Hello,

We sell bedroom furniture by mail order and want a flat-pack blanket chest with a hinged lid, for spare bedding and winter clothes. Shut, it doubles as a low bench. We expect to sell 20,000 a year.

It should hold at least 100 litres and be no larger than 1100 mm long, 450 mm deep and 450 mm high. It has to look like beech. Couriers limit us to 22 kg, and everything must fit our stock carton, 1100 x 480 x 135 mm inside. Customers put it together with a screwdriver, without glue, and no fastenings should show on the front.

People will sit on it to pull on their socks, so allow 600 N on the shut lid. Allow another 600 N of contents, spread over the bottom, which should stay at least 10 mm clear of a mopped floor.

The lid is our main worry, because our last chest caught fingers. Once raised 100 mm at the front edge, it must stay wherever it is left. Nobody should need more than 60 N at that edge to raise or lower it, and the empty chest must not tip. It should open at least 80 degrees with the chest standing 10 mm from a wall. A careless 100 N pull on the edge of the open lid must not break anything.

We can pay 38 euros per chest, packed. It will be made by a panel-furniture factory with a small metalware shop of its own. The factory can only edge straight, square-cut boards, and it has no labour for filing parts to fit.

Please send us a proposal.

Regards,
Purchasing, home storage

---

**A box that ships flat**

The carton and the room limits set the outline. I take a lid and base of 1000 x 400 mm around a clear space of 930 x 350 x 350 mm, which is 114 litres. The height is 16 mm of foot, 15 of base, 350 of wall and 15 of lid: 396 mm.

The price rules out solid beech. The six panels add up to 1.7 m², and edge-glued beech costs several times as much per square metre as faced board. I choose MDF with a beech-effect face, and 1 mm ABS edging on the edges that show. All panels are plain rectangles, because the factory can only edge straight boards.

Board thickness is squeezed from both sides. The panels hold 0.0256 m³ at 15 mm, or 18.4 kg at about 720 kg/m³, and fittings add about a kilogram. At 18 mm the board alone weighs 22 kg, so the chest would be too heavy. At 12 mm the lid can't take a standard hinge cup, which needs a bore 12.5 mm deep. So it is 15 mm, with 2.5 mm left under the cup.

The base could sit between the end walls only, but 600 N over a 930 mm span would make it sag about 21 mm (E = 3000 MPa). I put it under all four walls and hang it from the long ones too. The span drops to 350 mm and the sag to about 0.4 mm. Ten 4 x 40 screws go up through it, eight of them into the long walls. If those eight take all the contents, each carries 75 N.

At the corners, screws through the front would show, and glued dowels need clamps. I use standard 15 mm cams in the end walls, with bolts in the inner faces of front and back. A quarter turn with a screwdriver locks each of the eight. Twelve 6 x 30 dowels align the boards and carry shear. The front and back cover the end walls' edges.

For the sitter, I take a 300 mm strip of lid across the 350 mm span: 600 x 350 / 4 = 52,500 N·mm, which gives 4.7 MPa in 15 mm board. That is under a quarter of the 20 MPa that EN 622-5 asks of MDF this thick. The load then goes down the walls to four polypropylene feet under the wall corners.

**Opening beside a wall**

A butt hinge on the rear top edge swings the 15 mm lid behind the chest, and there are only 10 mm. A concealed cup hinge carries the lid's heel forward as it opens. With the linkage I lay out, the rear corner passes at most about 1.5 mm behind the back. At 90 degrees the whole lid stands inside the chest's outline. Three bought hinges do this. I take the unsprung type, since a spring would pull the lid shut against whatever holds it up.

The lid overhangs the front by 20 mm. That is the handle.

**Holding a lid that changes its weight**

The lid weighs about 4.5 kg and pulls with almost 9 N·m when level, and with next to nothing when upright. A folding stay with a catch holds in one position only. Two arms with a friction elbow hold anywhere, but constant friction fails on hand force. Near shut, the elbow turns about as fast as the lid and needs about 8 N·m. Near upright, with the arms almost straight, it turns 4.7 times as fast. The same 8 N·m then costs 8 x 4.7 / 0.39 m = 96 N at the lid's edge, against the 60 allowed.

So the friction has to fall as the lid rises. The arms are 104 mm between centres, and the angle between them goes from 15 degrees, shut, to 160, open. I put two ramps with a lead of 2.8 mm in the hub. As the elbow folds through 145 degrees, they lift a ring by 2.8 x 145 / 360 = 1.13 mm and squeeze a pair of disc springs. The springs' force rises from about 190 N to 1790 N.

A phenolic lining (friction about 0.3 at 12.7 mm radius) and the oiled ramps (0.12 at 11.2 mm) both resist. Shut, that makes 1790 x (3.81 + 1.34) / 1000 = 9.2 N·m. The slope of the ramps adds 0.8 on closing and takes off 0.8 on opening.

I stop the lid at 90 degrees with a nub on the upper arm that meets a shoulder on the lower. The arms never reach dead centre, and the lid stops short of the wall. This stop takes the careless pull. The stay's line passes 86 mm from the lid's centre of rotation, so 100 N at 393 mm puts 100 x 393 / 86 = 460 N through arms, rivets and brackets.

**Making the pieces**

At 20,000 a year, dies for the stay pay. Arms and brackets are zinc die-castings: spigot, keyways, ramps and stop come out of the die, and only holes and bearing are machined afterwards. Machining them from bar would not suit the price. The castings need draft, and cored hubs to keep the walls even. No part is meant to be filed to fit, which the first castings must prove.

The ramp ring is pressed and sintered, then oiled, so nobody has to grease it. The lining is compression-moulded, the cap stamped, and the two rivets cold-headed. The feet are injection-moulded with 2.5 mm walls. A small metalware shop is unlikely to cast, sinter or mould, so outside makers have to be found for these pieces. Panels are sawn, edged and bored with stock drills. The factory glues two spacers, 20 x 100 mm strips of 10 mm MDF, to the outside of the back. The right end has two pilot holes more than the left, for the stay; boring both alike would leave open holes in view.

Hinges, cams, bolts, dowels, screws, wall plugs, lock nut and disc springs are bought.

**Putting it together**

The metalware shop assembles the stay, sets its M6 hub screw and jams the lock nut. The customer fits bolts and dowels, joins the ends to the back, adds the front and turns the cams. The base, with its feet on, is screwed on from below. The hinges go into the lid, their plates onto the back, and the stay goes in last. Two 5 x 70 screws, packed with their plugs, then fix the back to the wall.

**Checking against the email**

- Capacity: met, 114 litres before fittings, against 100.
- Size: met, 1000 x 410 x 396 mm with the spacers, against 1100 x 450 x 450.
- Mass: not shown yet. The chest comes to about 19.5 kg, which leaves 2.5 kg for the carton. The board's density is an estimate, so a packed chest must be weighed.
- Carton: met. Five layers of board make 75 mm, the spacers add 10, and the stay is 33 mm thick: 118 mm of the 135.
- Beech look, clean front: met. Faces and visible edges are beech-effect, and the bores in the front's inner face stop 3 mm short of the outer one.
- Screwdriver only, no glue: met for putting the chest together, but fixing it to the wall also takes a drill.
- 600 N on the lid and 600 N inside: the sums are comfortable; to be tested.
- Floor clearance: met, 16 mm less about 0.4 mm of sag, against 10. Creep could triple the sag and still leave over 14 mm.
- Lid stays from 100 mm up: to be tested, and missed if the lid sinks about 9 mm on release, as I expect below, unless you allow that. I estimate that it holds from about 21 mm, and from about 50 mm if friction is a fifth low.
- 60 N at the edge: to be tested. I estimate 48 N to lift. Lowering should need about 16 N with a rigid hub, but give in its parts may make that 35 N at the start.
- No tipping: met only once the chest is screwed to the wall. Free-standing, it is to be tested while the lid is lifted, which should use up to 82% of the moment that tips the empty chest. High friction eats into the rest, so the stay's upper torque limit must allow for tipping too. Free-standing, it also misses if the open lid is pushed on against its stop: 191 N x 140 mm / 785 mm = 34 N tips the empty chest back, until the lid leans on the wall. So two screws go through the back and its 10 mm spacers, whose upper ends bear on the wall 80 mm above the screws and 414 mm below the lid's edge. At 100 N on that edge the two screws together carry (100 x 414 - 191 x 140) / 80 = 183 N, even on a slippery floor. The customer has to drill for their plugs. Your email allows for neither the drill nor the need of a wall, so I need your answer on both.
- 80 degrees, 10 mm from a wall: met, 90 degrees. Play at the stop has 12.9 mm to use up at the lid's edge.
- 100 N on the open lid: to be tested, above all the bracket screws in the board.
- 38 euros: not costed. Faced board, bought fittings and cast arms serve it, but quotes, dies included, must show whether it is kept.

The weak spot is the friction setting. At 1.4 times the intended friction, lifting takes about 60 N; at 0.6 times, the lid holds only from about 42 degrees. Wear of 0.1 mm costs some 6% of the torque with the lid shut and all of it at the open stop, and the screw can take up 0.5 mm, though that needs a hex key and a spanner. A lid that drops catches fingers, so the shop must measure every stay's torque when it sets the screw and reject those outside the limits, and a wear test must show that the lid still holds from 100 mm. The screw can't make up for low friction, as the springs already carry 1790 of their rated 1910 N with the lid shut. A released lid may also sink about 9 mm through play and flex. That isn't staying where it is left, so the play in the rivets and hub must shrink unless you allow it. A child can climb into a blanket chest, so two 35 mm vent holes go through the back near its top, 400 mm apart. Each opens 962 mm²; EN 71-1 asks toy chests for two openings of 650 mm², at least 150 mm apart. The spacers keep the holes clear of the wall. The chest has not been tested as a toy chest under that standard, so it must not be sold as one.

Please don't put the chest on sale until the torque check is in place, the wear test and the other tests above have been passed, and the wall fixing is settled.

design.py (build123d, millimetres) builds the pieces and their assembly, and ends with product, the parts list, where each made piece names the folder of its shop programs. Its other words: bodies: what moves as one, the first standing still; joins: how the copies of a body hold; joints: a tree, each at 0 in the pose drawn; holds_by: the pair that keeps a setting, or hand, or load; stops: copies that meet at the end of a range; loops: pins that close a linkage; followers: pushed along until they touch; springs: their two ends; order: each copy with the way it comes from, and how far; show: about six seconds of the product at work; set: formed after fitting; carries: the load of its use; yearly: how many are made in a year; spec: the ratings, loads, sizes and flows of such a product; turn: leaves its place by turning.

FILE: design.py
"""Flat-pack blanket chest: six edge-banded panels, three cup hinges and a friction stay."""
from math import acos, asin, atan2, degrees, radians, tan

from build123d import *


# Panels
LENGTH, DEPTH = 1000, 400  # lid and base
INSIDE_L, INSIDE = 930, 350  # length, and both depth and height
BOARD = 15
BAND, BAND_BEVEL = 1, 0.5  # the edging's thickness and broken edge
WALL_L = INSIDE_L + 2 * BOARD
LID_ANGLE = 84
LID_MOST = 90  # on the stay's stop

# Feet
FOOT_L, FOOT_H, FOOT_FROM_END, FOOT_FROM_FRONT = 88, 16, 15, 6
FOOT_W, FOOT_WALL, FOOT_PITCH, FOOT_WELL = 40, 2.5, 48, 10
DRAFT = 2

FLOOR = FOOT_H + BOARD
RIM = FLOOR + INSIDE
BACK_Y = DEPTH / 2 - BOARD  # inner face; the back is flush with the base
MID_Y = BACK_Y - INSIDE / 2

# Corner and base joints: standard 15 mm cam on a 24 mm bolt
PITCH = 32  # the cabinet maker's 32 mm hole system
CAM_D, CAM_EDGE, CAM_END = 15, 24, 50
CAM_H, CAM_BORE, CAM_TURN = 11.5, 12, 90
BOLT_PILOT, BOLT_THREAD_L, BOLT_PASSAGE = 5, 11, 8
DOWEL_D, DOWEL_L, DOWEL_IN_FACE = 6, 30, 10
CAM_HEIGHTS = (CAM_END, INSIDE - CAM_END)
DOWEL_HEIGHTS = (CAM_END + PITCH, INSIDE - CAM_END - PITCH)
BASE_DOWELS = (-3 * PITCH, 3 * PITCH)  # along each end wall
BASE_SCREWS = (-375, -125, 125, 375)  # along each long wall
BASE_SCREW_D, BASE_SCREW_L, BASE_PILOT, BASE_HOLE = 4, 40, 2.8, 4.5
SCREW_D = 3.5
SCREW_L, SCREW_HOLE, PILOT, PILOT_DEPTH = 14, 3.8, 2.5, 12.5
CORNER_X = (INSIDE_L + BOARD) / 2

# Wall fixing and vents, in the back. The spacers bear on the wall above their screws, so that the feet can't swing out
WALL_SCREW_D, WALL_HOLE, WALL_HOLE_X, WALL_HOLE_DROP = 5, 5.5, 300, 90  # 5 x 70 screws, packed with their plugs
SPACER_W, SPACER_L, SPACER_T, SPACER_RISE = 20, 100, 10, 80
VENT_D, VENT_X, VENT_DROP = 35, 200, 40

# Hinges: standard 35 mm cup, 48/6 screw pattern; plate on the 32 mm system, its lower screws 37 below the rim
HINGE_X = (-417, 0, 417)
CUP_D, CUP_EDGE = 35, 21.5
CUP_H, CUP_BORE = 11.5, 12.5
FLANGE_L, FLANGE_W, FLANGE_T, FLANGE_EDGE = 62, 20, 2, 19.5
CUP_SCREWS = [(x, CUP_EDGE + 6) for x in (-24, 24)]
PLATE_W, PLATE_H, PLATE_T, PLATE_DROP, PLATE_ROWS = 48, 30, 4, 30, 14
CHANNEL_W, CHANNEL_H, CHANNEL_L = 16, 17.5, 55
LINK_W, LINK_T, LINK_EYE, PIN_D = 9.6, 1.5, 3.4, 2
# Seen from the side, lid shut: forward from the back's inner face, and up from the rim
OUTER_LINK = (Vector(14.5, 3), Vector(-1.5, 9.5), Vector(-5.5, 5.5))  # arm pin, knee, cup pin
INNER_LINK = (Vector(12, -6.5), Vector(-1.5, 3), Vector(-7.5, 2))
LID_HEEL = Vector(-BOARD, 0)

# Stay. As its elbow folds, two ramps in the hub squeeze the disc springs, so that the friction grows with the lid's moment.
# The lid stays where it is left from 3 degrees up, lifts with 48 N at most and shuts with 16 N.
ARM_L, BAR_W, BAR_T, NECK_W, EYE_D, EYE_T = 104, 12.5, 5.6, 8, 13, 4
ROOT_W, ROOT_L = 17, 26  # the bar flares into the hub
HUB_D, HUB_T, ARM_OFFSET, CAP_D, CAP_T = 36, 6, 9, 35, 1.5
STOP_L, STOP_W = 5, 5  # opening stop: a nub on the upper arm's drum meets a shoulder on the lower arm
RING_D, RING_BORE, RING_T = 30, 20, 2  # dry phenolic lining, friction 0.3
RAMP_D, RAMP_T, RAMP_LEAD = 29, 3, 2.8  # oil-impregnated, friction 0.12
RAMP_CLEAR = 3  # degrees between the ramps' steps with the stay on its stop
SPIGOT_D, PLAY, HUB_PLAY, WEB_T = 14, 0.2, 0.3, 2
BORE_CORE_D = 13  # the upper arm's bearing is cored with draft, then reamed to the spigot
KEYS, KEY_W, KEY_R = (60, 120, 240, 300), 3, 5.4  # the ramp ring slides on the spigot, and fits it only in step with the ramps
WEAR = 0.5  # axial gaps in the hub, which the screw can take up
SPRING_D, SPRING_BORE, SPRING_T, SPRING_FREE = 31.5, 16.3, 1.25, 4.3  # two DIN 2093 B 31.5, rim to rim
SPRING_PRELOAD = 0.1  # 190 N, slipping at 1.1 N m, with the lid open; 1790 N, 10 N m closing and 8.4 opening, with it shut
HUB_SCREW_D, HUB_SCREW_L, CAP_HOLE = 6, 25, 6.6
BRACKET_L, BRACKET_W, BRACKET_T, LUG_T, LUG_OFFSET, LUG_DRAFT = 46, 16, 3, 4, 2.5, 0.8
LUG_H, POST_RISE = 10, 14
POST_H = 13  # keeps the hub screw's end off the wall while the eyes rock on their rivets
LID_BRACKET_EDGE, WALL_PIVOT = 132, Vector(138, -26)
EYE_HOLE, LUG_HOLE = 6.2, 4.2
RIVET_HEAD_D, RIVET_HEAD_H, RIVET_SET_D, RIVET_SET_H = 9, 2, 6, 2
SHOULDER_D, SHOULDER_L, TAIL_D = EYE_HOLE - PLAY, EYE_T + 2 * PLAY, LUG_HOLE - PLAY
LOWER_Z = POST_H + SHOULDER_L / 2  # the arms' middle planes, from the right wall
UPPER_Z = LOWER_Z + ARM_OFFSET
LUG_Z = UPPER_Z - SHOULDER_L / 2

ON = (Align.CENTER, Align.CENTER, Align.MIN)
UNDER = (Align.CENTER, Align.CENTER, Align.MAX)
STANDING = (Align.CENTER, Align.MIN, Align.MAX)


def heading(start, end):
    return degrees(atan2(end.Y - start.Y, end.X - start.X))


def apex(p, q, from_p, from_q):
    """The joint of two bars that turn on p and q, left of the line from p to q."""
    span = (q - p).length
    angle = degrees(acos((from_p**2 + span**2 - from_q**2) / (2 * from_p * span)))
    return p + Vector(from_p, 0).rotate(Axis.Z, heading(p, q) + angle)


def linkage(angle):
    """Outer and inner cup pin, the lid's heel, the stay's lid pivot and its elbow, at a lid angle."""
    (a, _, c), (b, _, d) = OUTER_LINK, INNER_LINK
    inner = apex(b, a - (c - d).rotate(Axis.Z, angle), (d - b).length, (c - a).length)
    on_lid = (c, LID_HEEL, LID_HEEL + Vector(LID_BRACKET_EDGE, -LUG_H))
    outer, heel, pivot = (inner + (p - d).rotate(Axis.Z, angle) for p in on_lid)
    return outer, inner, heel, pivot, apex(WALL_PIVOT, pivot, ARM_L, ARM_L)


def cup_turn(angle):
    """The cup's angle to the outer link."""
    return angle - heading(OUTER_LINK[0], linkage(angle)[0])


def spread(angle):
    """The angle between the stay's arms."""
    return 2 * degrees(asin((linkage(angle)[3] - WALL_PIVOT).length / (2 * ARM_L)))


def ramp_top(angle):
    """The height of the ramp ring's back over the lower arm's middle plane."""
    return RAMP_Z + RAMP_LEAD * (180 + NESTED - spread(angle)) / 360 + RAMP_T


def side(x):
    """The plane in which a hinge or the stay moves."""
    return Plane((x, BACK_Y, RIM), x_dir=(0, -1, 0), z_dir=(-1, 0, 0)).location


OUTER_PIN, INNER_PIN, HEEL, LID_PIVOT, ELBOW = linkage(LID_ANGLE)

# The hub's stack, from the lower arm's middle plane
NESTED = spread(LID_MOST) + RAMP_CLEAR  # the arms' angle at which the ramps lie fully in each other
DRUM_Z = HUB_T / 2 + WEAR
RING_Z, RAMP_Z = DRUM_Z - RING_T, DRUM_Z + WEB_T
SPRING_Z, CAP_Z = ramp_top(LID_ANGLE), ramp_top(LID_MOST) + SPRING_FREE - SPRING_PRELOAD

# Places: each panel lies under its z = 0, the face that takes the fittings
BASE = Location((0, 0, FOOT_H), (0, 180, 0))
BACK = Plane((0, BACK_Y, FLOOR), x_dir=(1, 0, 0), z_dir=(0, -1, 0)).location
FRONT = Plane((0, BACK_Y - INSIDE, FLOOR), x_dir=(-1, 0, 0), z_dir=(0, 1, 0)).location
LEFT = Plane((-INSIDE_L / 2, MID_Y, FLOOR), x_dir=(0, 1, 0), z_dir=(1, 0, 0)).location
RIGHT = Plane((INSIDE_L / 2, MID_Y, FLOOR), x_dir=(0, -1, 0), z_dir=(-1, 0, 0)).location
LID = Location((0, BACK_Y - HEEL.X, RIM + HEEL.Y), (180 - LID_ANGLE, 0, 0))
STAY = side(INSIDE_L / 2)
HUB = STAY * Pos(ELBOW) * Rot(Z=heading(ELBOW, WALL_PIVOT)) * Pos(Z=LOWER_Z)

# Hole patterns, each on its panel
FEET = list(GridLocations(LENGTH - FOOT_L - 2 * FOOT_FROM_END, DEPTH - FOOT_W - 2 * FOOT_FROM_FRONT, 2, 2))
FOOT_SCREWS = [foot * Pos(x * FOOT_PITCH / 2, 0) for foot in FEET for x in (-1, 1)]
BASE_HOLES = [Pos(x, MID_Y + y * (INSIDE + BOARD) / 2) for y in (-1, 1) for x in BASE_SCREWS]
BASE_HOLES += [Pos(x, MID_Y) for x in (-CORNER_X, CORNER_X)]
BASE_PINS = [Location((x, MID_Y + y, -BOARD), (180, 0, 0)) for x in (CORNER_X, -CORNER_X) for y in BASE_DOWELS]
BOLTS = [Pos(x, y) for x in (-CORNER_X, CORNER_X) for y in CAM_HEIGHTS]
CORNER_PINS = [Pos(x, y) for x in (-CORNER_X, CORNER_X) for y in DOWEL_HEIGHTS]
CAMS = [Pos(0, y) * Rot(Z=a) * Pos(INSIDE / 2 - CAM_EDGE, 0) for a in (0, 180) for y in CAM_HEIGHTS]
PLATE_HOLES = [Pos(x, INSIDE - PLATE_DROP) * p for x in HINGE_X for p in GridLocations(PITCH, PLATE_ROWS, 2, 2)]
CUP_HOLES = [Pos(x, 0) * Pos(*p) for x in HINGE_X for p in CUP_SCREWS]
BRACKET_HOLES = [Pos(x * PITCH / 2, 0) for x in (-1, 1)]
WALL_HOLES = [Pos(x, INSIDE - WALL_HOLE_DROP) for x in (-WALL_HOLE_X, WALL_HOLE_X)]
VENTS = [Pos(x, INSIDE - VENT_DROP) for x in (-VENT_X, VENT_X)]
WALL_BRACKET = Pos(WALL_PIVOT.X - INSIDE / 2, INSIDE + WALL_PIVOT.Y - POST_RISE)
LID_BRACKET = Pos(INSIDE_L / 2 - LUG_Z + LUG_T / 2 + LUG_OFFSET, LID_BRACKET_EDGE) * Rot(Z=90)


def bores(places, d, depth):
    with Locations(*places):
        Cylinder(d / 2, depth, align=UNDER, mode=Mode.SUBTRACT)


def screw_seats(places, height):
    with Locations(*[p * Pos(Z=height) for p in places]):
        CounterSinkHole(SCREW_HOLE / 2, SCREW_D, height, counter_sink_angle=90)


def lower_edge(xs):
    return [Location((x, 0, -BOARD / 2), (90, 0, 0)) for x in xs]


def cross_recess(length, width, depth):
    Box(length, width, 2 * depth, mode=Mode.SUBTRACT)
    Box(width, length, 2 * depth, mode=Mode.SUBTRACT)


def make_base():
    with BuildPart() as base:
        Box(LENGTH - 2 * BAND, DEPTH - 2 * BAND, BOARD, align=UNDER)
        with Locations(*BASE_HOLES):
            CounterSinkHole(BASE_HOLE / 2, BASE_SCREW_D, counter_sink_angle=90)
        bores(FOOT_SCREWS, PILOT, PILOT_DEPTH)
        bores(BASE_PINS, DOWEL_D, DOWEL_IN_FACE + 0.5)
    return base.part


def make_front():
    with BuildPart() as wall:
        Box(WALL_L - 2 * BAND, INSIDE - BAND, BOARD, align=STANDING)
        bores(BOLTS, BOLT_PILOT, BOLT_THREAD_L + 1)
        bores(CORNER_PINS, DOWEL_D, DOWEL_IN_FACE + 0.5)
        bores(lower_edge(BASE_SCREWS), BASE_PILOT, BASE_SCREW_L - BOARD + 1)
    return wall.part


def make_back():
    wall = make_front()
    with BuildPart() as back:
        add(wall)
        bores(PLATE_HOLES, PILOT, PILOT_DEPTH)
        bores(VENTS, VENT_D, BOARD + 1)
        with Locations(*WALL_HOLES):
            CounterSinkHole(WALL_HOLE / 2, WALL_SCREW_D, counter_sink_angle=90)
    return back.part


def make_left_end():
    def upright_edges(heights):
        return [Location((x * INSIDE / 2, y, -BOARD / 2), (0, x * 90, 0)) for x in (-1, 1) for y in heights]

    with BuildPart() as wall:
        Box(INSIDE, INSIDE - BAND, BOARD, align=STANDING)
        bores(CAMS, CAM_D, CAM_BORE)
        bores(upright_edges(CAM_HEIGHTS), BOLT_PASSAGE, CAM_EDGE)
        bores(upright_edges(DOWEL_HEIGHTS) + lower_edge(BASE_DOWELS), DOWEL_D, DOWEL_L - DOWEL_IN_FACE + 1.5)
        bores(lower_edge([0]), BASE_PILOT, BASE_SCREW_L - BOARD + 1)
    return wall.part


def make_right_end():
    wall = make_left_end()
    with BuildPart() as end:
        add(wall)
        bores([WALL_BRACKET * p for p in BRACKET_HOLES], PILOT, PILOT_DEPTH)
    return end.part


def make_lid():
    with BuildPart() as lid:
        with Locations((0, BAND)):
            Box(LENGTH - 2 * BAND, DEPTH - 2 * BAND, BOARD, align=STANDING)
        bores([Pos(x, CUP_EDGE) for x in HINGE_X], CUP_D, CUP_BORE)
        bores(CUP_HOLES + [LID_BRACKET * p for p in BRACKET_HOLES], PILOT, PILOT_DEPTH)
    return lid.part


def make_band(length):
    with BuildPart() as band:
        Box(length, BAND, BOARD, align=STANDING)
        chamfer(band.edges().filter_by(Axis.X).group_by(Axis.Y)[-1], BAND_BEVEL)
    return band.part


def make_long_band():
    return make_band(LENGTH)


def make_cross_band():
    return make_band(DEPTH - 2 * BAND)


def make_rim_band():
    return make_band(WALL_L - 2 * BAND)


def make_short_band():
    return make_band(INSIDE)


def make_foot():
    """A shell, open toward the base, with two screw wells in its sole."""
    wells = [Pos(x * FOOT_PITCH / 2, 0) for x in (-1, 1)]
    with BuildPart() as foot:
        with BuildSketch():
            RectangleRounded(FOOT_L, FOOT_W, 4)
        extrude(amount=FOOT_H, taper=DRAFT)
        fillet(foot.edges().group_by(Axis.Z)[-1], 2)
        with BuildSketch():  # hollow
            RectangleRounded(FOOT_L - 2 * FOOT_WALL, FOOT_W - 2 * FOOT_WALL, 2)
        extrude(amount=FOOT_H - FOOT_WALL, taper=DRAFT, mode=Mode.SUBTRACT)
        flare = (FOOT_H - FOOT_WALL) * tan(radians(DRAFT))
        with Locations(*wells):
            Cone(FOOT_WELL / 2 + FOOT_WALL, FOOT_WELL / 2 + FOOT_WALL + flare, FOOT_H - FOOT_WALL, align=ON)
            with Locations((0, 0, FOOT_WALL)):
                Cone(FOOT_WELL / 2, FOOT_WELL / 2 + flare, FOOT_H - FOOT_WALL, align=ON, mode=Mode.SUBTRACT)
        fillet(foot.faces().filter_by(Plane.XY).sort_by(Axis.Z)[1:-1].edges(), 1)
        screw_seats(wells, FOOT_WALL)
    return foot.part


def make_wall_spacer():
    """Lies behind the back, its screw hole at the origin."""
    with BuildPart() as spacer:
        with Locations((0, SPACER_RISE - SPACER_L / 2)):
            Box(SPACER_W, SPACER_L, SPACER_T, align=UNDER)
        Hole(WALL_HOLE / 2)
    return spacer.part


def make_arm_blank(below, above):
    """Hub at the origin, eye along +x, parted on z = 0."""
    with BuildPart() as arm:
        for x, d, heights in ((0, HUB_D, (above, -below)), (ARM_L, EYE_D, (EYE_T / 2, -EYE_T / 2))):
            for height in heights:
                with BuildSketch(), Locations((x, 0)):
                    Circle(d / 2)
                extrude(amount=height, taper=DRAFT)
        fillet(arm.faces().filter_by(Plane.XY).edges(), 0.4)
        bar_end = ARM_L - EYE_D - 2
        for x, w, t in ((HUB_D / 2 - 4, ROOT_W, BAR_T), (ROOT_L, BAR_W, BAR_T), (bar_end, BAR_W, BAR_T), (ARM_L - EYE_T, NECK_W, EYE_T - 1.4)):
            with BuildSketch(Plane.YZ.offset(x)):
                SlotOverall(w, t)
        loft(ruled=True)
    return arm.part


def make_ramps(step_draft=0):
    """Two right-hand ramps of half a turn, rising from z = 0, with stock to trim and a blend into the drum's wall."""
    inner, outer = KEY_R - 1, RAMP_D / 2 + 0.1
    with BuildPart() as ramp:
        with BuildLine():
            Helix(RAMP_LEAD, RAMP_LEAD * 0.51, RAMP_D / 2)
        with BuildSketch(Plane.XZ):
            Polygon((inner, 0), (inner, -RAMP_LEAD), (outer + 1, -RAMP_LEAD), (outer + 1, 1), (outer, 0), align=None)
        sweep(is_frenet=True)
        split(bisect_by=Plane.XY.offset(-1))
        split(bisect_by=Plane.XY.offset(RAMP_LEAD / 2).rotated((-90 - step_draft, 0, 0)))  # the step at the crest
    return [ramp.part, Rot(Z=180) * ramp.part]


def key_sketch(width, start):
    with BuildSketch() as keys:
        with Locations(*[Rot(Z=a) * Pos(start, 0) for a in KEYS]):
            RectangleRounded(SPIGOT_D / 4, width, 0.4, align=(Align.MIN, Align.CENTER))
    return keys.sketch


def make_lower_arm(drilled=True):
    blank = make_arm_blank(HUB_T / 2, HUB_T / 2)
    keyways = Pos(Z=RAMP_Z - WEAR) * Rot(Z=NESTED) * key_sketch(KEY_W + PLAY, KEY_R - PLAY)
    with BuildPart() as arm:
        add(blank)
        with BuildSketch(), Locations((HUB_D / 2 + HUB_PLAY, STOP_W / 2 - ARM_OFFSET * tan(radians(DRAFT)))):  # stop shoulder
            RectangleRounded(STOP_L + 1, STOP_W - 1, 0.6, align=Align.MIN)
        extrude(amount=ARM_OFFSET - BAR_T / 2 - WEAR, taper=DRAFT)
        with BuildSketch(Plane.XY.offset(RING_Z)):  # seat of the friction ring
            Circle(RING_D / 2 + HUB_PLAY)
        extrude(amount=RING_T, taper=-DRAFT, mode=Mode.SUBTRACT)
        with BuildSketch(Plane.XY.offset(RING_Z)):  # spigot
            Circle((SPIGOT_D - PLAY / 2) / 2)
        extrude(amount=CAP_Z - WEAR - RING_Z, taper=0.8)
        fillet(arm.edges().filter_by_position(Axis.Z, RING_Z - 0.01, RING_Z + 0.01).filter_by(GeomType.CIRCLE).filter_by(Plane.XY), 0.3)
        extrude(keyways, amount=CAP_Z, taper=-0.8, mode=Mode.SUBTRACT)
        if drilled:
            Hole(HUB_SCREW_D / 2)
            with Locations((ARM_L, 0)):
                Hole(EYE_HOLE / 2)
        else:
            with BuildSketch():  # cored lead for the tap drill
                Circle(HUB_SCREW_D / 3)
            extrude(amount=CAP_Z, both=True, taper=-1.5, mode=Mode.SUBTRACT)
    return arm.part


def make_upper_arm(drilled=True):
    below, floor = ARM_OFFSET - DRUM_Z, Plane.XY.offset(RAMP_Z - ARM_OFFSET)
    blank, ramps = make_arm_blank(below, CAP_Z - WEAR - ARM_OFFSET), make_ramps(DRAFT)
    with BuildPart() as arm:
        add(blank)
        with BuildSketch(), Locations(Rot(Z=-spread(LID_MOST)) * Pos(HUB_D / 2, 0)):  # stop nub
            RectangleRounded(2 * STOP_L, STOP_W, 1.5)
        extrude(amount=-below, taper=DRAFT)
        with BuildSketch(floor.offset(-0.5)):  # room for the ramp ring
            Circle(RAMP_D / 2 + HUB_PLAY)
        extrude(amount=CAP_Z, taper=-DRAFT, mode=Mode.SUBTRACT)
        add([floor.location * ramp for ramp in ramps])
        with BuildSketch(floor.offset(RAMP_T + 1)):  # guide for the springs
            Circle(SPRING_D / 2 + PLAY)
        extrude(amount=CAP_Z, taper=-DRAFT, mode=Mode.SUBTRACT)
        fillet(arm.edges(Select.LAST).filter_by(GeomType.CIRCLE).group_by(Axis.Z)[0].sort_by(SortBy.RADIUS)[-1], 0.4)
        with BuildSketch(Plane.XY.offset(-below)):  # collar that lengthens the bearing
            Circle(RING_BORE / 2 - HUB_PLAY)
        extrude(amount=WEAR - RING_T, taper=DRAFT)
        if drilled:
            Hole(SPIGOT_D / 2)
            with Locations((ARM_L, 0)):
                Hole(EYE_HOLE / 2)
        else:
            with BuildSketch(floor.offset(-WEB_T / 2)):  # cored bearing, its waist where the die's halves meet
                Circle(BORE_CORE_D / 2)
            extrude(amount=CAP_Z, both=True, taper=-DRAFT, mode=Mode.SUBTRACT)
    return arm.part


def make_lid_bracket(drilled=True):
    top = LUG_H + EYE_D / 2
    root, tip = (LUG_T / 2 + z * tan(radians(LUG_DRAFT)) for z in (LUG_H, LUG_H - top))
    lug = Plane.XZ.offset(-LUG_OFFSET)
    with BuildPart() as bracket:
        with BuildSketch(lug) as outline:
            Trapezoid(EYE_D + 5, top, 80, align=(Align.CENTER, Align.MIN))
            fillet(outline.vertices().group_by(Axis.Y)[-1], EYE_D / 2)
        extrude(amount=LUG_T, both=True)
        with BuildSketch(Plane.YZ), Locations((LUG_OFFSET, 0)):
            Polygon((-root, 0), (root, 0), (tip, top), (-tip, top), align=None)
        extrude(amount=EYE_D, both=True, mode=Mode.INTERSECT)
        with BuildSketch():
            SlotOverall(BRACKET_L, BRACKET_W)
        extrude(amount=BRACKET_T, taper=DRAFT)
        fillet(bracket.faces().filter_by(Plane.XY).sort_by(Axis.Z)[1].edges(), 0.6)
        screw_seats(BRACKET_HOLES, BRACKET_T)
        if drilled:
            with Locations(lug.location * Pos(0, LUG_H)):
                Hole(LUG_HOLE / 2)
    return bracket.part

def make_wall_bracket(drilled=True):
    with BuildPart() as bracket:
        with BuildSketch(), Locations((0, POST_RISE / 3)):  # sloping rib under the post
            Rectangle(LUG_T + 1, POST_RISE + 6)
        extrude(amount=POST_H - 1, taper=DRAFT)
        split(bisect_by=Plane((0, -5, BRACKET_T), z_dir=(0, -1, 2.4)), keep=Keep.BOTTOM)
        with BuildSketch():
            SlotOverall(BRACKET_L, BRACKET_W)
            with Locations((0, (POST_RISE + 2) / 2)):
                SlotCenterToCenter(POST_RISE - 2, BRACKET_W, rotation=90)
            fillet(vertices().sort_by_distance((0, BRACKET_W / 2, 0))[:2], 5)
        extrude(amount=BRACKET_T, taper=DRAFT)
        with Locations((0, POST_RISE)):
            Cone(EYE_D / 2 + POST_H * tan(radians(DRAFT)), EYE_D / 2, POST_H, align=ON)
            fillet(bracket.faces().filter_by(Plane.XY).sort_by(Axis.Z)[1].edges(), 0.4)
            Cone(EYE_D / 2 - 1.5, EYE_D / 2 - 2, POST_H - LUG_T, align=ON, mode=Mode.SUBTRACT)
            fillet(bracket.edges().sort_by_distance((0, POST_RISE, POST_H - LUG_T)).filter_by(GeomType.CIRCLE)[0], 0.8)
            if drilled:
                Hole(LUG_HOLE / 2)
            else:
                with Locations((0, 0, POST_H)):  # cored lead for the drill
                    Cone(LUG_HOLE / 2 - 0.5, LUG_HOLE / 2 - 0.3, LUG_T - 1, align=UNDER, mode=Mode.SUBTRACT)
        screw_seats(BRACKET_HOLES, BRACKET_T)
    return bracket.part


def make_friction_ring():
    with BuildPart() as ring:
        with BuildSketch():
            Circle(RING_D / 2)
            Circle(RING_BORE / 2, mode=Mode.SUBTRACT)
        extrude(amount=RING_T, taper=1)
    return ring.part


def make_ramp_ring():
    """Its back lies on z = 0."""
    ramps, keys = make_ramps(), key_sketch(KEY_W, KEY_R)
    with BuildPart() as ring:
        Cylinder(RAMP_D / 2 + 2, RAMP_T - 0.5, align=ON)
        add([Pos(Z=RAMP_T) * ramp for ramp in ramps])
        with BuildSketch():
            Circle(RAMP_D / 2)
            Circle((SPIGOT_D + PLAY / 2) / 2, mode=Mode.SUBTRACT)
            add(keys)
        extrude(amount=RAMP_T + RAMP_LEAD, mode=Mode.INTERSECT)
    return ring.part


def make_hub_cap():
    with BuildPart() as cap:
        with BuildSketch():
            Circle(CAP_D / 2)
            Circle(CAP_HOLE / 2, mode=Mode.SUBTRACT)
        extrude(amount=CAP_T)
    return cap.part

def make_rivet(peened=True):
    """The shoulder seats on z = 0 and leaves the eye free to turn."""
    with BuildPart() as rivet:
        with Locations((0, 0, SHOULDER_L)):
            Cylinder(RIVET_HEAD_D / 2, RIVET_HEAD_H, align=ON)
        fillet(rivet.edges().sort_by(Axis.Z)[-1], 1.5)
        Cylinder(SHOULDER_D / 2, SHOULDER_L, align=ON)
        Cylinder(TAIL_D / 2, LUG_T, align=UNDER)
        with Locations((0, 0, -LUG_T)):
            if peened:
                Cylinder(RIVET_SET_D / 2, RIVET_SET_H, align=UNDER)
            else:
                Cylinder(TAIL_D / 2, RIVET_SET_H * (RIVET_SET_D / TAIL_D) ** 2, align=UNDER)
    return rivet.part


def make_disc_spring():
    inner, outer, height = SPRING_BORE / 2, SPRING_D / 2, CAP_Z - SPRING_Z
    with BuildPart() as spring:
        with BuildSketch(Plane.XZ):
            Polygon((inner, 0), (outer, height / 2 - SPRING_T), (outer, height / 2 + SPRING_T), (inner, height),
                    (inner, height - SPRING_T), (outer - 0.5, height / 2), (inner, SPRING_T), align=None)
        revolve(axis=Axis.Z)
    return spring.part


def make_hub_screw():
    head_d, head_h, key, socket = 14.5, 2, 4, 2.6
    with BuildPart() as screw:  # furniture connector bolt
        Cylinder(head_d / 2, head_h, align=ON)
        chamfer(screw.edges().sort_by(Axis.Z)[-1], 0.9, 1.6)
        Cylinder(HUB_SCREW_D / 2, HUB_SCREW_L, align=UNDER)
        with BuildSketch(Plane.XY.offset(head_h)):
            RegularPolygon(key / 2, 6, major_radius=False)
        extrude(amount=-socket, mode=Mode.SUBTRACT)
    return screw.part


def make_lock_nut():
    with BuildPart() as nut:  # ISO 4035 M6, jammed against the lower arm once the friction is set
        with BuildSketch():
            RegularPolygon(5, 6, major_radius=False)
            Circle(HUB_SCREW_D / 2, mode=Mode.SUBTRACT)
        extrude(amount=3)
    return nut.part


def make_wood_screw(d, length):
    with BuildPart() as screw:
        with BuildSketch(Plane.XZ):
            Polygon((0, 0), (0, -length), (0.15, -length), (d / 2, 1.2 * d - length), (d / 2, -d / 2), (d, 0), align=None)
        revolve(axis=Axis.Z)
        cross_recess(d, d / 4, d / 3)
    return screw.part


def make_dowel():
    with BuildPart() as dowel:
        with BuildSketch():
            Circle(DOWEL_D / 2)
            with PolarLocations(DOWEL_D / 2, 12, 15):
                Circle(0.4, mode=Mode.SUBTRACT)
        extrude(amount=DOWEL_L / 2, both=True)
        with BuildPart(mode=Mode.INTERSECT):
            Cylinder(DOWEL_D / 2 + 1, DOWEL_L)
            chamfer(edges().filter_by(GeomType.CIRCLE), 2)
    return dowel.part


def make_cam():
    track, off, roof, neck, mouth = 5, 1.1, 3, 4.6, 7.4
    with BuildPart() as cam:
        Cylinder((CAM_D - PLAY) / 2, CAM_H, align=UNDER)
        bores([Pos(off, 0, -roof)], 2 * track, CAM_H)  # eccentric track that draws the bolt in
        with BuildSketch(Plane.XZ), Locations((CAM_D * 0.45, -BOARD / 2)):
            Rectangle(CAM_D / 2, neck)
        revolve(axis=Axis.Z, revolution_arc=200, mode=Mode.SUBTRACT)
        with BuildSketch(Plane.YZ), Locations((0, -BOARD)):
            SlotCenterToCenter(BOARD, mouth, rotation=90)
        extrude(amount=CAM_D, mode=Mode.SUBTRACT)
        cross_recess(7.5, 1.3, 2.2)
    return cam.part


def make_cam_bolt():
    top = CAM_EDGE - 1.6
    under = top - 2.5
    with BuildPart() as bolt:  # thread, collar, shank, neck and head
        with BuildSketch(Plane.XZ):
            Polygon((0, -BOLT_THREAD_L), (3.1, -BOLT_THREAD_L), (3.1, 0), (3.75, 0), (3.75, 1.5), (3, 1.5), (3, under - 5),
                    (2, under - 4), (2, under), (3.4, under + 0.5), (3.4, top - 0.8), (2.6, top), (0, top), align=None)
        revolve(axis=Axis.Z)
        with Locations((0, 0, top)):
            cross_recess(4, 1, 1.8)
    return bolt.part


def make_hinge_arm():
    """The channel arm on its four-hole plate, in the side plane."""
    nose, web, cheek = OUTER_LINK[0].Y + 2, CHANNEL_H - 1, INNER_LINK[0].X - 2.5
    wall = Plane((0, -PLATE_DROP, 0), x_dir=(0, 0, -1), z_dir=(1, 0, 0))
    with BuildPart() as arm:
        with BuildSketch() as outline:
            Polygon((2, -CHANNEL_L), (CHANNEL_H, -CHANNEL_L), (CHANNEL_H, nose), (cheek + 2, nose), (cheek, -6), (2, -14), align=None)
            fillet(outline.vertices(), 1.5)
        extrude(amount=CHANNEL_W / 2, both=True)
        fillet(arm.faces().filter_by(Plane.XY).edges(), 0.8)
        Box(2 * web, 3 * CHANNEL_L, CHANNEL_W - 2, mode=Mode.SUBTRACT)
        with BuildSketch(wall):
            RectangleRounded(PLATE_W, PLATE_H, 4)
        extrude(amount=PLATE_T, taper=10)
        with Locations(wall.location * Pos(0, -4)):  # saddle
            Box(CHANNEL_W - 2, PLATE_H + 6, web - 2, align=ON)
        screw_seats([wall.location * p for p in GridLocations(PITCH, PLATE_ROWS, 2, 2)], PLATE_T)
        with BuildSketch(wall.offset(web)), Locations((0, -10)):  # slot for setting the depth
            SlotOverall(22, 4.2, rotation=90)
        extrude(amount=1, mode=Mode.SUBTRACT)
        with Locations(*[wall.location * Pos(0, y, CHANNEL_H) for y in (11, -15)]):  # overlay and clamp screws
            Cylinder(2, 3, align=UNDER)
            Cone(4, 3, 1.6, align=ON)
            with Locations((0, 0, 1.6)):
                cross_recess(4, 1, 1.2)
        with Locations(OUTER_LINK[0], INNER_LINK[0]):
            Cylinder(PIN_D / 2, CHANNEL_W + 1)
    return arm.part


def make_hinge_cup():
    """Lies as in the lid: y from the lid's rear edge."""
    with BuildPart() as cup:
        with BuildSketch(), Locations((0, FLANGE_EDGE + FLANGE_W / 2)):
            RectangleRounded(FLANGE_L, FLANGE_W, 3)
        extrude(amount=FLANGE_T)
        fillet(cup.edges().group_by(Axis.Z)[-1], 0.8)
        with Locations((0, CUP_EDGE)):
            Cylinder(CUP_D / 2 - PLAY, CUP_H, align=UNDER)
        with BuildSketch(Plane.XY.offset(0.7 - CUP_H)):  # bowl for the arm's nose, throat for the links
            with Locations((0, CUP_EDGE + 3)):
                Circle(13.5)
            with Locations((0, 5.2)):
                Rectangle(LINK_W + 2 * PLAY, CUP_EDGE, align=(Align.CENTER, Align.MIN))
        extrude(amount=BOARD, mode=Mode.SUBTRACT)
        screw_seats([Pos(*p) for p in CUP_SCREWS], FLANGE_T)
        with Locations(*[(0, link[2].X + BOARD, -link[2].Y) for link in (OUTER_LINK, INNER_LINK)]):
            Cylinder(PIN_D / 2, LINK_W + 2, rotation=(0, 90, 0))
    return cup.part


def make_link(points):
    """A cranked strip with an eye at each end; the arm's pin is its origin."""
    start, knee, end = (p - points[0] for p in points)
    wide, narrow = CHANNEL_W / 2 - 1 - PLAY, LINK_W / 2
    with BuildPart() as link:
        with BuildSketch():
            for eye in (start, end):
                with Locations((eye + knee) / 2):
                    SlotCenterToCenter((eye - knee).length, LINK_T, rotation=heading(knee, eye))
            with Locations(start, end):
                Circle(LINK_EYE / 2)
                Circle(PIN_D / 2 + 0.03, mode=Mode.SUBTRACT)
        extrude(amount=wide, both=True)
        with BuildSketch(Plane.XZ):
            Polygon((3, 0), (3, wide), (-3, wide), (-13, narrow), (-25, narrow), (-25, 0), align=None)
            mirror(about=Plane.XZ)
        extrude(amount=BOARD, both=True, mode=Mode.INTERSECT)
    return link.part


def link_place(x, points, pin):
    return side(x) * Pos(points[0]) * Rot(Z=heading(points[0], pin) - heading(points[0], points[2]))


if __name__ == "__main__":
    long_band, cross_band, rim_band, short_band = make_long_band(), make_cross_band(), make_rim_band(), make_short_band()
    foot, cam, bolt, dowel, rivet = make_foot(), make_cam(), make_cam_bolt(), make_dowel(), make_rivet()
    spacer = make_wall_spacer()
    screw, base_screw = make_wood_screw(SCREW_D, SCREW_L), make_wood_screw(BASE_SCREW_D, BASE_SCREW_L)
    hinge_arm, cup, outer_link, inner_link = make_hinge_arm(), make_hinge_cup(), make_link(OUTER_LINK), make_link(INNER_LINK)
    flats = (BASE, LID * Pos(0, DEPTH / 2))
    brackets = (RIGHT * WALL_BRACKET, LID * LID_BRACKET)
    assembly = Compound(children=[
        BASE * make_base(),  # Base-1
        BACK * make_back(),  # Back-1
        FRONT * make_front(),  # Front-1
        LEFT * make_left_end(),  # Left end-1
        RIGHT * make_right_end(),  # Right end-1
        LID * make_lid(),  # Lid-1
        *[p * Rot(Z=a) * Pos(0, DEPTH / 2 - BAND) * long_band for p in flats for a in (0, 180)],  # Long band
        *[p * Rot(Z=a) * Pos(0, LENGTH / 2 - BAND) * cross_band for p in flats for a in (-90, 90)],  # Cross band
        *[p * Pos(0, INSIDE - BAND) * rim_band for p in (BACK, FRONT)],  # Rim band
        *[p * Pos(0, INSIDE / 2) * Rot(Z=a) * Pos(0, WALL_L / 2 - BAND) * short_band for p in (BACK, FRONT) for a in (-90, 90)],  # Short band
        *[p * Pos(0, INSIDE - BAND) * short_band for p in (LEFT, RIGHT)],  # Short band
        *[BACK * p * Pos(Z=-BOARD) * spacer for p in WALL_HOLES],  # Wall spacer
        *[BASE * p * foot for p in FEET],  # Foot
        *[BASE * p * Pos(Z=FOOT_WALL) * screw for p in FOOT_SCREWS],  # Foot screw
        *[BASE * p * base_screw for p in BASE_HOLES],  # Base screw
        *[wall * p * bolt for wall in (BACK, FRONT) for p in BOLTS],  # Cam bolt
        *[wall * p * Rot(Z=-CAM_TURN) * cam for wall in (LEFT, RIGHT) for p in CAMS],  # Cam
        *[wall * p * Pos(Z=DOWEL_L / 2 - DOWEL_IN_FACE) * dowel for wall in (BACK, FRONT) for p in CORNER_PINS],  # Dowel
        *[BASE * p * Pos(Z=DOWEL_L / 2 - DOWEL_IN_FACE) * dowel for p in BASE_PINS],  # Dowel
        *[side(x) * hinge_arm for x in HINGE_X],  # Hinge arm
        *[link_place(x, OUTER_LINK, OUTER_PIN) * outer_link for x in HINGE_X],  # Hinge outer link
        *[link_place(x, INNER_LINK, INNER_PIN) * inner_link for x in HINGE_X],  # Hinge inner link
        *[LID * Pos(x, 0) * cup for x in HINGE_X],  # Hinge cup
        *[BACK * p * Pos(Z=PLATE_T) * screw for p in PLATE_HOLES],  # Plate screw
        *[LID * p * Pos(Z=FLANGE_T) * screw for p in CUP_HOLES],  # Cup screw
        brackets[0] * make_wall_bracket(),  # Wall bracket-1
        brackets[1] * make_lid_bracket(),  # Lid bracket-1
        *[b * p * Pos(Z=BRACKET_T) * screw for b in brackets for p in BRACKET_HOLES],  # Bracket screw
        HUB * make_lower_arm(),  # Lower arm-1
        HUB * Pos(Z=ARM_OFFSET) * Rot(Z=spread(LID_ANGLE)) * make_upper_arm(),  # Upper arm-1
        HUB * Pos(Z=RING_Z) * make_friction_ring(),  # Friction ring-1
        HUB * Pos(Z=SPRING_Z) * Rot(Z=NESTED) * Rot(X=180) * make_ramp_ring(),  # Ramp ring-1
        HUB * Pos(Z=SPRING_Z) * make_disc_spring(),  # Disc spring-1
        HUB * Pos(Z=CAP_Z) * make_hub_cap(),  # Hub cap-1
        HUB * Pos(Z=CAP_Z + CAP_T) * make_hub_screw(),  # Hub screw-1
        HUB * Pos(Z=-HUB_T / 2) * Rot(X=180) * make_lock_nut(),  # Lock nut-1
        STAY * Pos(WALL_PIVOT) * Pos(Z=POST_H) * rivet,  # Rivet-1
        STAY * Pos(LID_PIVOT) * Pos(Z=LUG_Z) * rivet,  # Rivet-2
    ])


def copies(name, last, first=1):
    return [f"{name}-{n}" for n in range(first, last + 1)]


def way(place, direction=(0, 0, 1)):
    return list((place * Pos(*direction)).position - place.position)


def put(names, place, direction=(0, 0, 1), travel=50):
    return {"put": names, "from": way(place, direction), "travel": travel}


def pin(point, z=0, plane=side(0)):
    return {"at": list((plane * Pos(point) * Pos(Z=z)).position), "axis": way(plane)}


PANELS = {"Base-1": BASE, "Lid-1": LID, "Back-1": BACK, "Front-1": FRONT, "Left end-1": LEFT, "Right end-1": RIGHT}
EDGES = ((0, 1, 0), (1, 0, 0), (-1, 0, 0), (0, -1, 0))
BANDS = {
    "Base-1": ["Long band-1", "Cross band-1", "Cross band-2", "Long band-2"],
    "Lid-1": ["Long band-3", "Cross band-3", "Cross band-4", "Long band-4"],
    "Back-1": ["Rim band-1", "Short band-1", "Short band-2"],
    "Front-1": ["Rim band-2", "Short band-3", "Short band-4"],
    "Left end-1": ["Short band-5"],
    "Right end-1": ["Short band-6"],
}


def banded(panel):
    return [{"put": [panel]}, *[put([band], PANELS[panel], edge) for band, edge in zip(BANDS[panel], EDGES)]]


def made(names, material, finish):
    return {n: {"folder": n.lower().replace(" ", "_"), "material": material, "finish": finish} for n in names}


# Unsprung, so that it doesn't pull the lid shut against the stay
HINGE = {"bought": "concealed cup hinge 35 mm, full overlay, free, four-hole plate", "material": "mild steel", "finish": "nickel-plated steel"}
HINGE_GRAMS = {"Hinge arm": 40, "Hinge outer link": 4, "Hinge inner link": 4, "Hinge cup": 19}
SHUT, OPEN = (cup_turn(angle) - cup_turn(LID_ANGLE) for angle in (0, LID_MOST))

product = {
    "name": "Blanket chest",
    "yearly": 20000,
    "pieces": {
        **made(["Base", "Back", "Front", "Left end", "Right end", "Lid", "Wall spacer"], "MDF", "beech"),
        **made(["Long band", "Cross band", "Rim band", "Short band"], "ABS", "beech"),  # printed edging, trimmed after gluing
        **made(["Foot"], "PP", "#c4c4cc plastic"),
        **made(["Lower arm", "Upper arm", "Wall bracket", "Lid bracket"], "zinc", "nickel"),
        **made(["Friction ring"], "bakelite", "black plastic"),
        **made(["Ramp ring"], "sintered steel", "oiled steel"),
        **made(["Hub cap"], "steel DC01", "nickel"),
        "Rivet": {"folder": "rivet", "material": "cold-heading steel C10C", "finish": "nickel-plated steel", "set": True},
        **{name: {**HINGE, "grams": grams} for name, grams in HINGE_GRAMS.items()},
        **{f"{use} screw": {"bought": f"WOOD {SCREW_D}x{SCREW_L}"} for use in ("Foot", "Plate", "Cup", "Bracket")},
        "Base screw": {"bought": f"WOOD {BASE_SCREW_D}x{BASE_SCREW_L}"},
        "Hub screw": {"bought": f"furniture connector bolt M{HUB_SCREW_D} x {HUB_SCREW_L}, 4 mm hex socket", "material": "mild steel",
                      "finish": "nickel-plated steel", "grams": 6.3,
                      "threads": [{"male": True, "d": HUB_SCREW_D, "pitch": 1, "from": [0, 0, -HUB_SCREW_L], "to": [0, 0, -2]}]},
        "Lock nut": {"bought": f"ISO4035 M{HUB_SCREW_D}"},
        "Disc spring": {"bought": f"disc spring DIN 2093 B, 31.5 x 16.3 x 1.25, 1910 N, two in series, free height {SPRING_FREE}",
                        "material": "spring steel 51CrV4", "finish": "phosphated, dark grey", "grams": 11},
        "Cam": {"bought": "cabinet cam fitting 15 x 11.5, board 15, for bolt 24 or 34, zinc", "material": "zinc", "finish": "zinc", "grams": 7},
        "Cam bolt": {"bought": "cam connector bolt 24, wood thread, 5 mm hole, for 15 mm cam", "material": "zinc steel", "finish": "zinc steel",
                     "grams": 6.5, "threads": [{"male": True, "d": 6.2, "pitch": -2.2, "from": [0, 0, 0], "to": [0, 0, -BOLT_THREAD_L]}]},
        "Dowel": {"bought": f"wood dowel {DOWEL_D} x {DOWEL_L}, beech, fluted", "material": "beech", "finish": "beech", "grams": 0.56},
    },
    "bodies": {
        "chest": ["Base-1"],
        "outer links": copies("Hinge outer link", 3),
        "inner links": copies("Hinge inner link", 3),
        "lid": ["Lid-1", *BANDS["Lid-1"], *copies("Hinge cup", 3), *copies("Cup screw", 6),
                "Lid bracket-1", *copies("Bracket screw", 4, 3), "Rivet-2"],
        "lower arm": ["Lower arm-1", "Friction ring-1", "Disc spring-1", "Hub cap-1", "Hub screw-1", "Lock nut-1"],  # the lining may slip on either arm
        "upper arm": ["Upper arm-1"],
        "ramp ring": ["Ramp ring-1"],
    },
    "joins": [
        *[[band, panel, "glue"] for panel in BANDS for band in BANDS[panel]],
        *[[name, "Back-1", "glue"] for name in copies("Wall spacer", 2)],
        ["Rivet-1", "Wall bracket-1", "stake"],
        ["Rivet-2", "Lid bracket-1", "stake"],
    ],
    "joints": [
        {"name": "outer links", "type": "hinge", "on": "chest", "moves": "outer links", **pin(OUTER_LINK[0])},
        {"name": "inner links", "type": "hinge", "on": "chest", "moves": "inner links", **pin(INNER_LINK[0])},
        # The lid's 0 to 90 degrees, counted as the cup's turn on the outer link; the stay's elbow holds it
        {"name": "lid", "type": "hinge", "on": "outer links", "moves": "lid", **pin(OUTER_PIN), "range": [SHUT, OPEN],
         "holds_by": ["Friction ring-1", "Upper arm-1"]},
        {"name": "stay", "type": "hinge", "on": "chest", "moves": "lower arm", **pin(WALL_PIVOT, LOWER_Z, STAY)},
        {"name": "elbow", "type": "hinge", "on": "lower arm", "moves": "upper arm", **pin(ELBOW, UPPER_Z, STAY),
         "holds_by": ["Friction ring-1", "Upper arm-1"]},
        {"name": "ramp ring", "type": "slide", "on": "lower arm", "moves": "ramp ring", **pin(ELBOW, LOWER_Z + SPRING_Z, STAY),
         "range": [ramp_top(angle) - SPRING_Z for angle in (LID_MOST, 0)]},
    ],
    "followers": [{"joint": "ramp ring", "between": ["Ramp ring-1", "Upper arm-1"], "toward": -1}],
    "springs": [{"copy": "Disc spring-1", "from": ["ramp ring", list((HUB * Pos(Z=SPRING_Z)).position)],
                 "to": ["lower arm", list((HUB * Pos(Z=CAP_Z)).position)]}],
    "loops": [
        {"between": ["inner links", "lid"], **pin(INNER_PIN)},
        {"between": ["upper arm", "lid"], **pin(LID_PIVOT, UPPER_Z, STAY)},
    ],
    "stops": [
        {"joint": "lid", "at": SHUT, "between": ["Lid-1", "Rim band-2"]},
        {"joint": "lid", "at": OPEN, "between": ["Upper arm-1", "Lower arm-1"]},
    ],

    "order": [
        *banded("Back-1"),
        put(copies("Wall spacer", 2), BACK, (0, 0, -1)),
        put(copies("Cam bolt", 4) + copies("Dowel", 4), BACK),
        {"group": "left end", "steps": banded("Left end-1")},
        put(["@left end"], BACK),
        {"group": "right end", "steps": banded("Right end-1")},
        put(["@right end"], BACK),
        {"group": "front", "steps": [*banded("Front-1"), put(copies("Cam bolt", 8, 5) + copies("Dowel", 8, 5), FRONT)]},
        put(["@front"], BACK),
        *[{**put([name], p), "turn": {"at": list(p.position), "axis": way(p), "angle": CAM_TURN}}
          for name, p in zip(copies("Cam", 8), [wall * p for wall in (LEFT, RIGHT) for p in CAMS])],
        {"group": "base", "steps": [
            *banded("Base-1"),
            put(copies("Foot", 4), BASE),
            put(copies("Foot screw", 8), BASE),
            put(copies("Dowel", 12, 9), BASE, (0, 0, -1)),
        ]},
        put(["@base"], BASE),
        put(copies("Base screw", 10), BASE),
        {"group": "lid", "steps": [
            *banded("Lid-1"),
            *[put([f"{name}-{n}" for name in HINGE_GRAMS], LID) for n in (1, 2, 3)],
            put(copies("Cup screw", 6), LID),
        ]},
        put(["@lid"], BACK, (0, 1, 0), 80),
        {"put": copies("Plate screw", 12), "path": [[0, -120, 0], [0, 0, 500]]},
        {"group": "stay", "steps": [
            {"put": ["Wall bracket-1"]},
            *[put([f"{name}-1"], STAY) for name in
              ("Lower arm", "Rivet", "Friction ring", "Upper arm", "Ramp ring", "Disc spring", "Hub cap", "Hub screw")],
            put(["Lock nut-1"], STAY, (0, 0, -1)),
            put(["Lid bracket-1"], STAY, (0, 0, -1)),
            put(["Rivet-2"], STAY),
        ]},
        put(["@stay"], STAY, (1, 0, 1), 80),
        put(copies("Bracket screw", 2), RIGHT),
        put(copies("Bracket screw", 4, 3), LID),
    ],
    "show": [
        {"move": {"lid": SHUT}, "seconds": 2.5},
        {"move": {"lid": SHUT / 3}, "seconds": 1.5},
        {"move": {"lid": OPEN}, "seconds": 1.5},
        {"move": {"lid": 0}, "seconds": 0.5},
    ],
    "carries": [{"on": ["Base-1"], "newtons": 600}, {"on": ["Lid-1"], "newtons": 600}],  # contents, and a sitter on the shut lid only
    "spec": {"size": [LENGTH, DEPTH + SPACER_T, None], "grams": 19500, "loads": [{"joint": "lid", "newtons": 100}]},
}
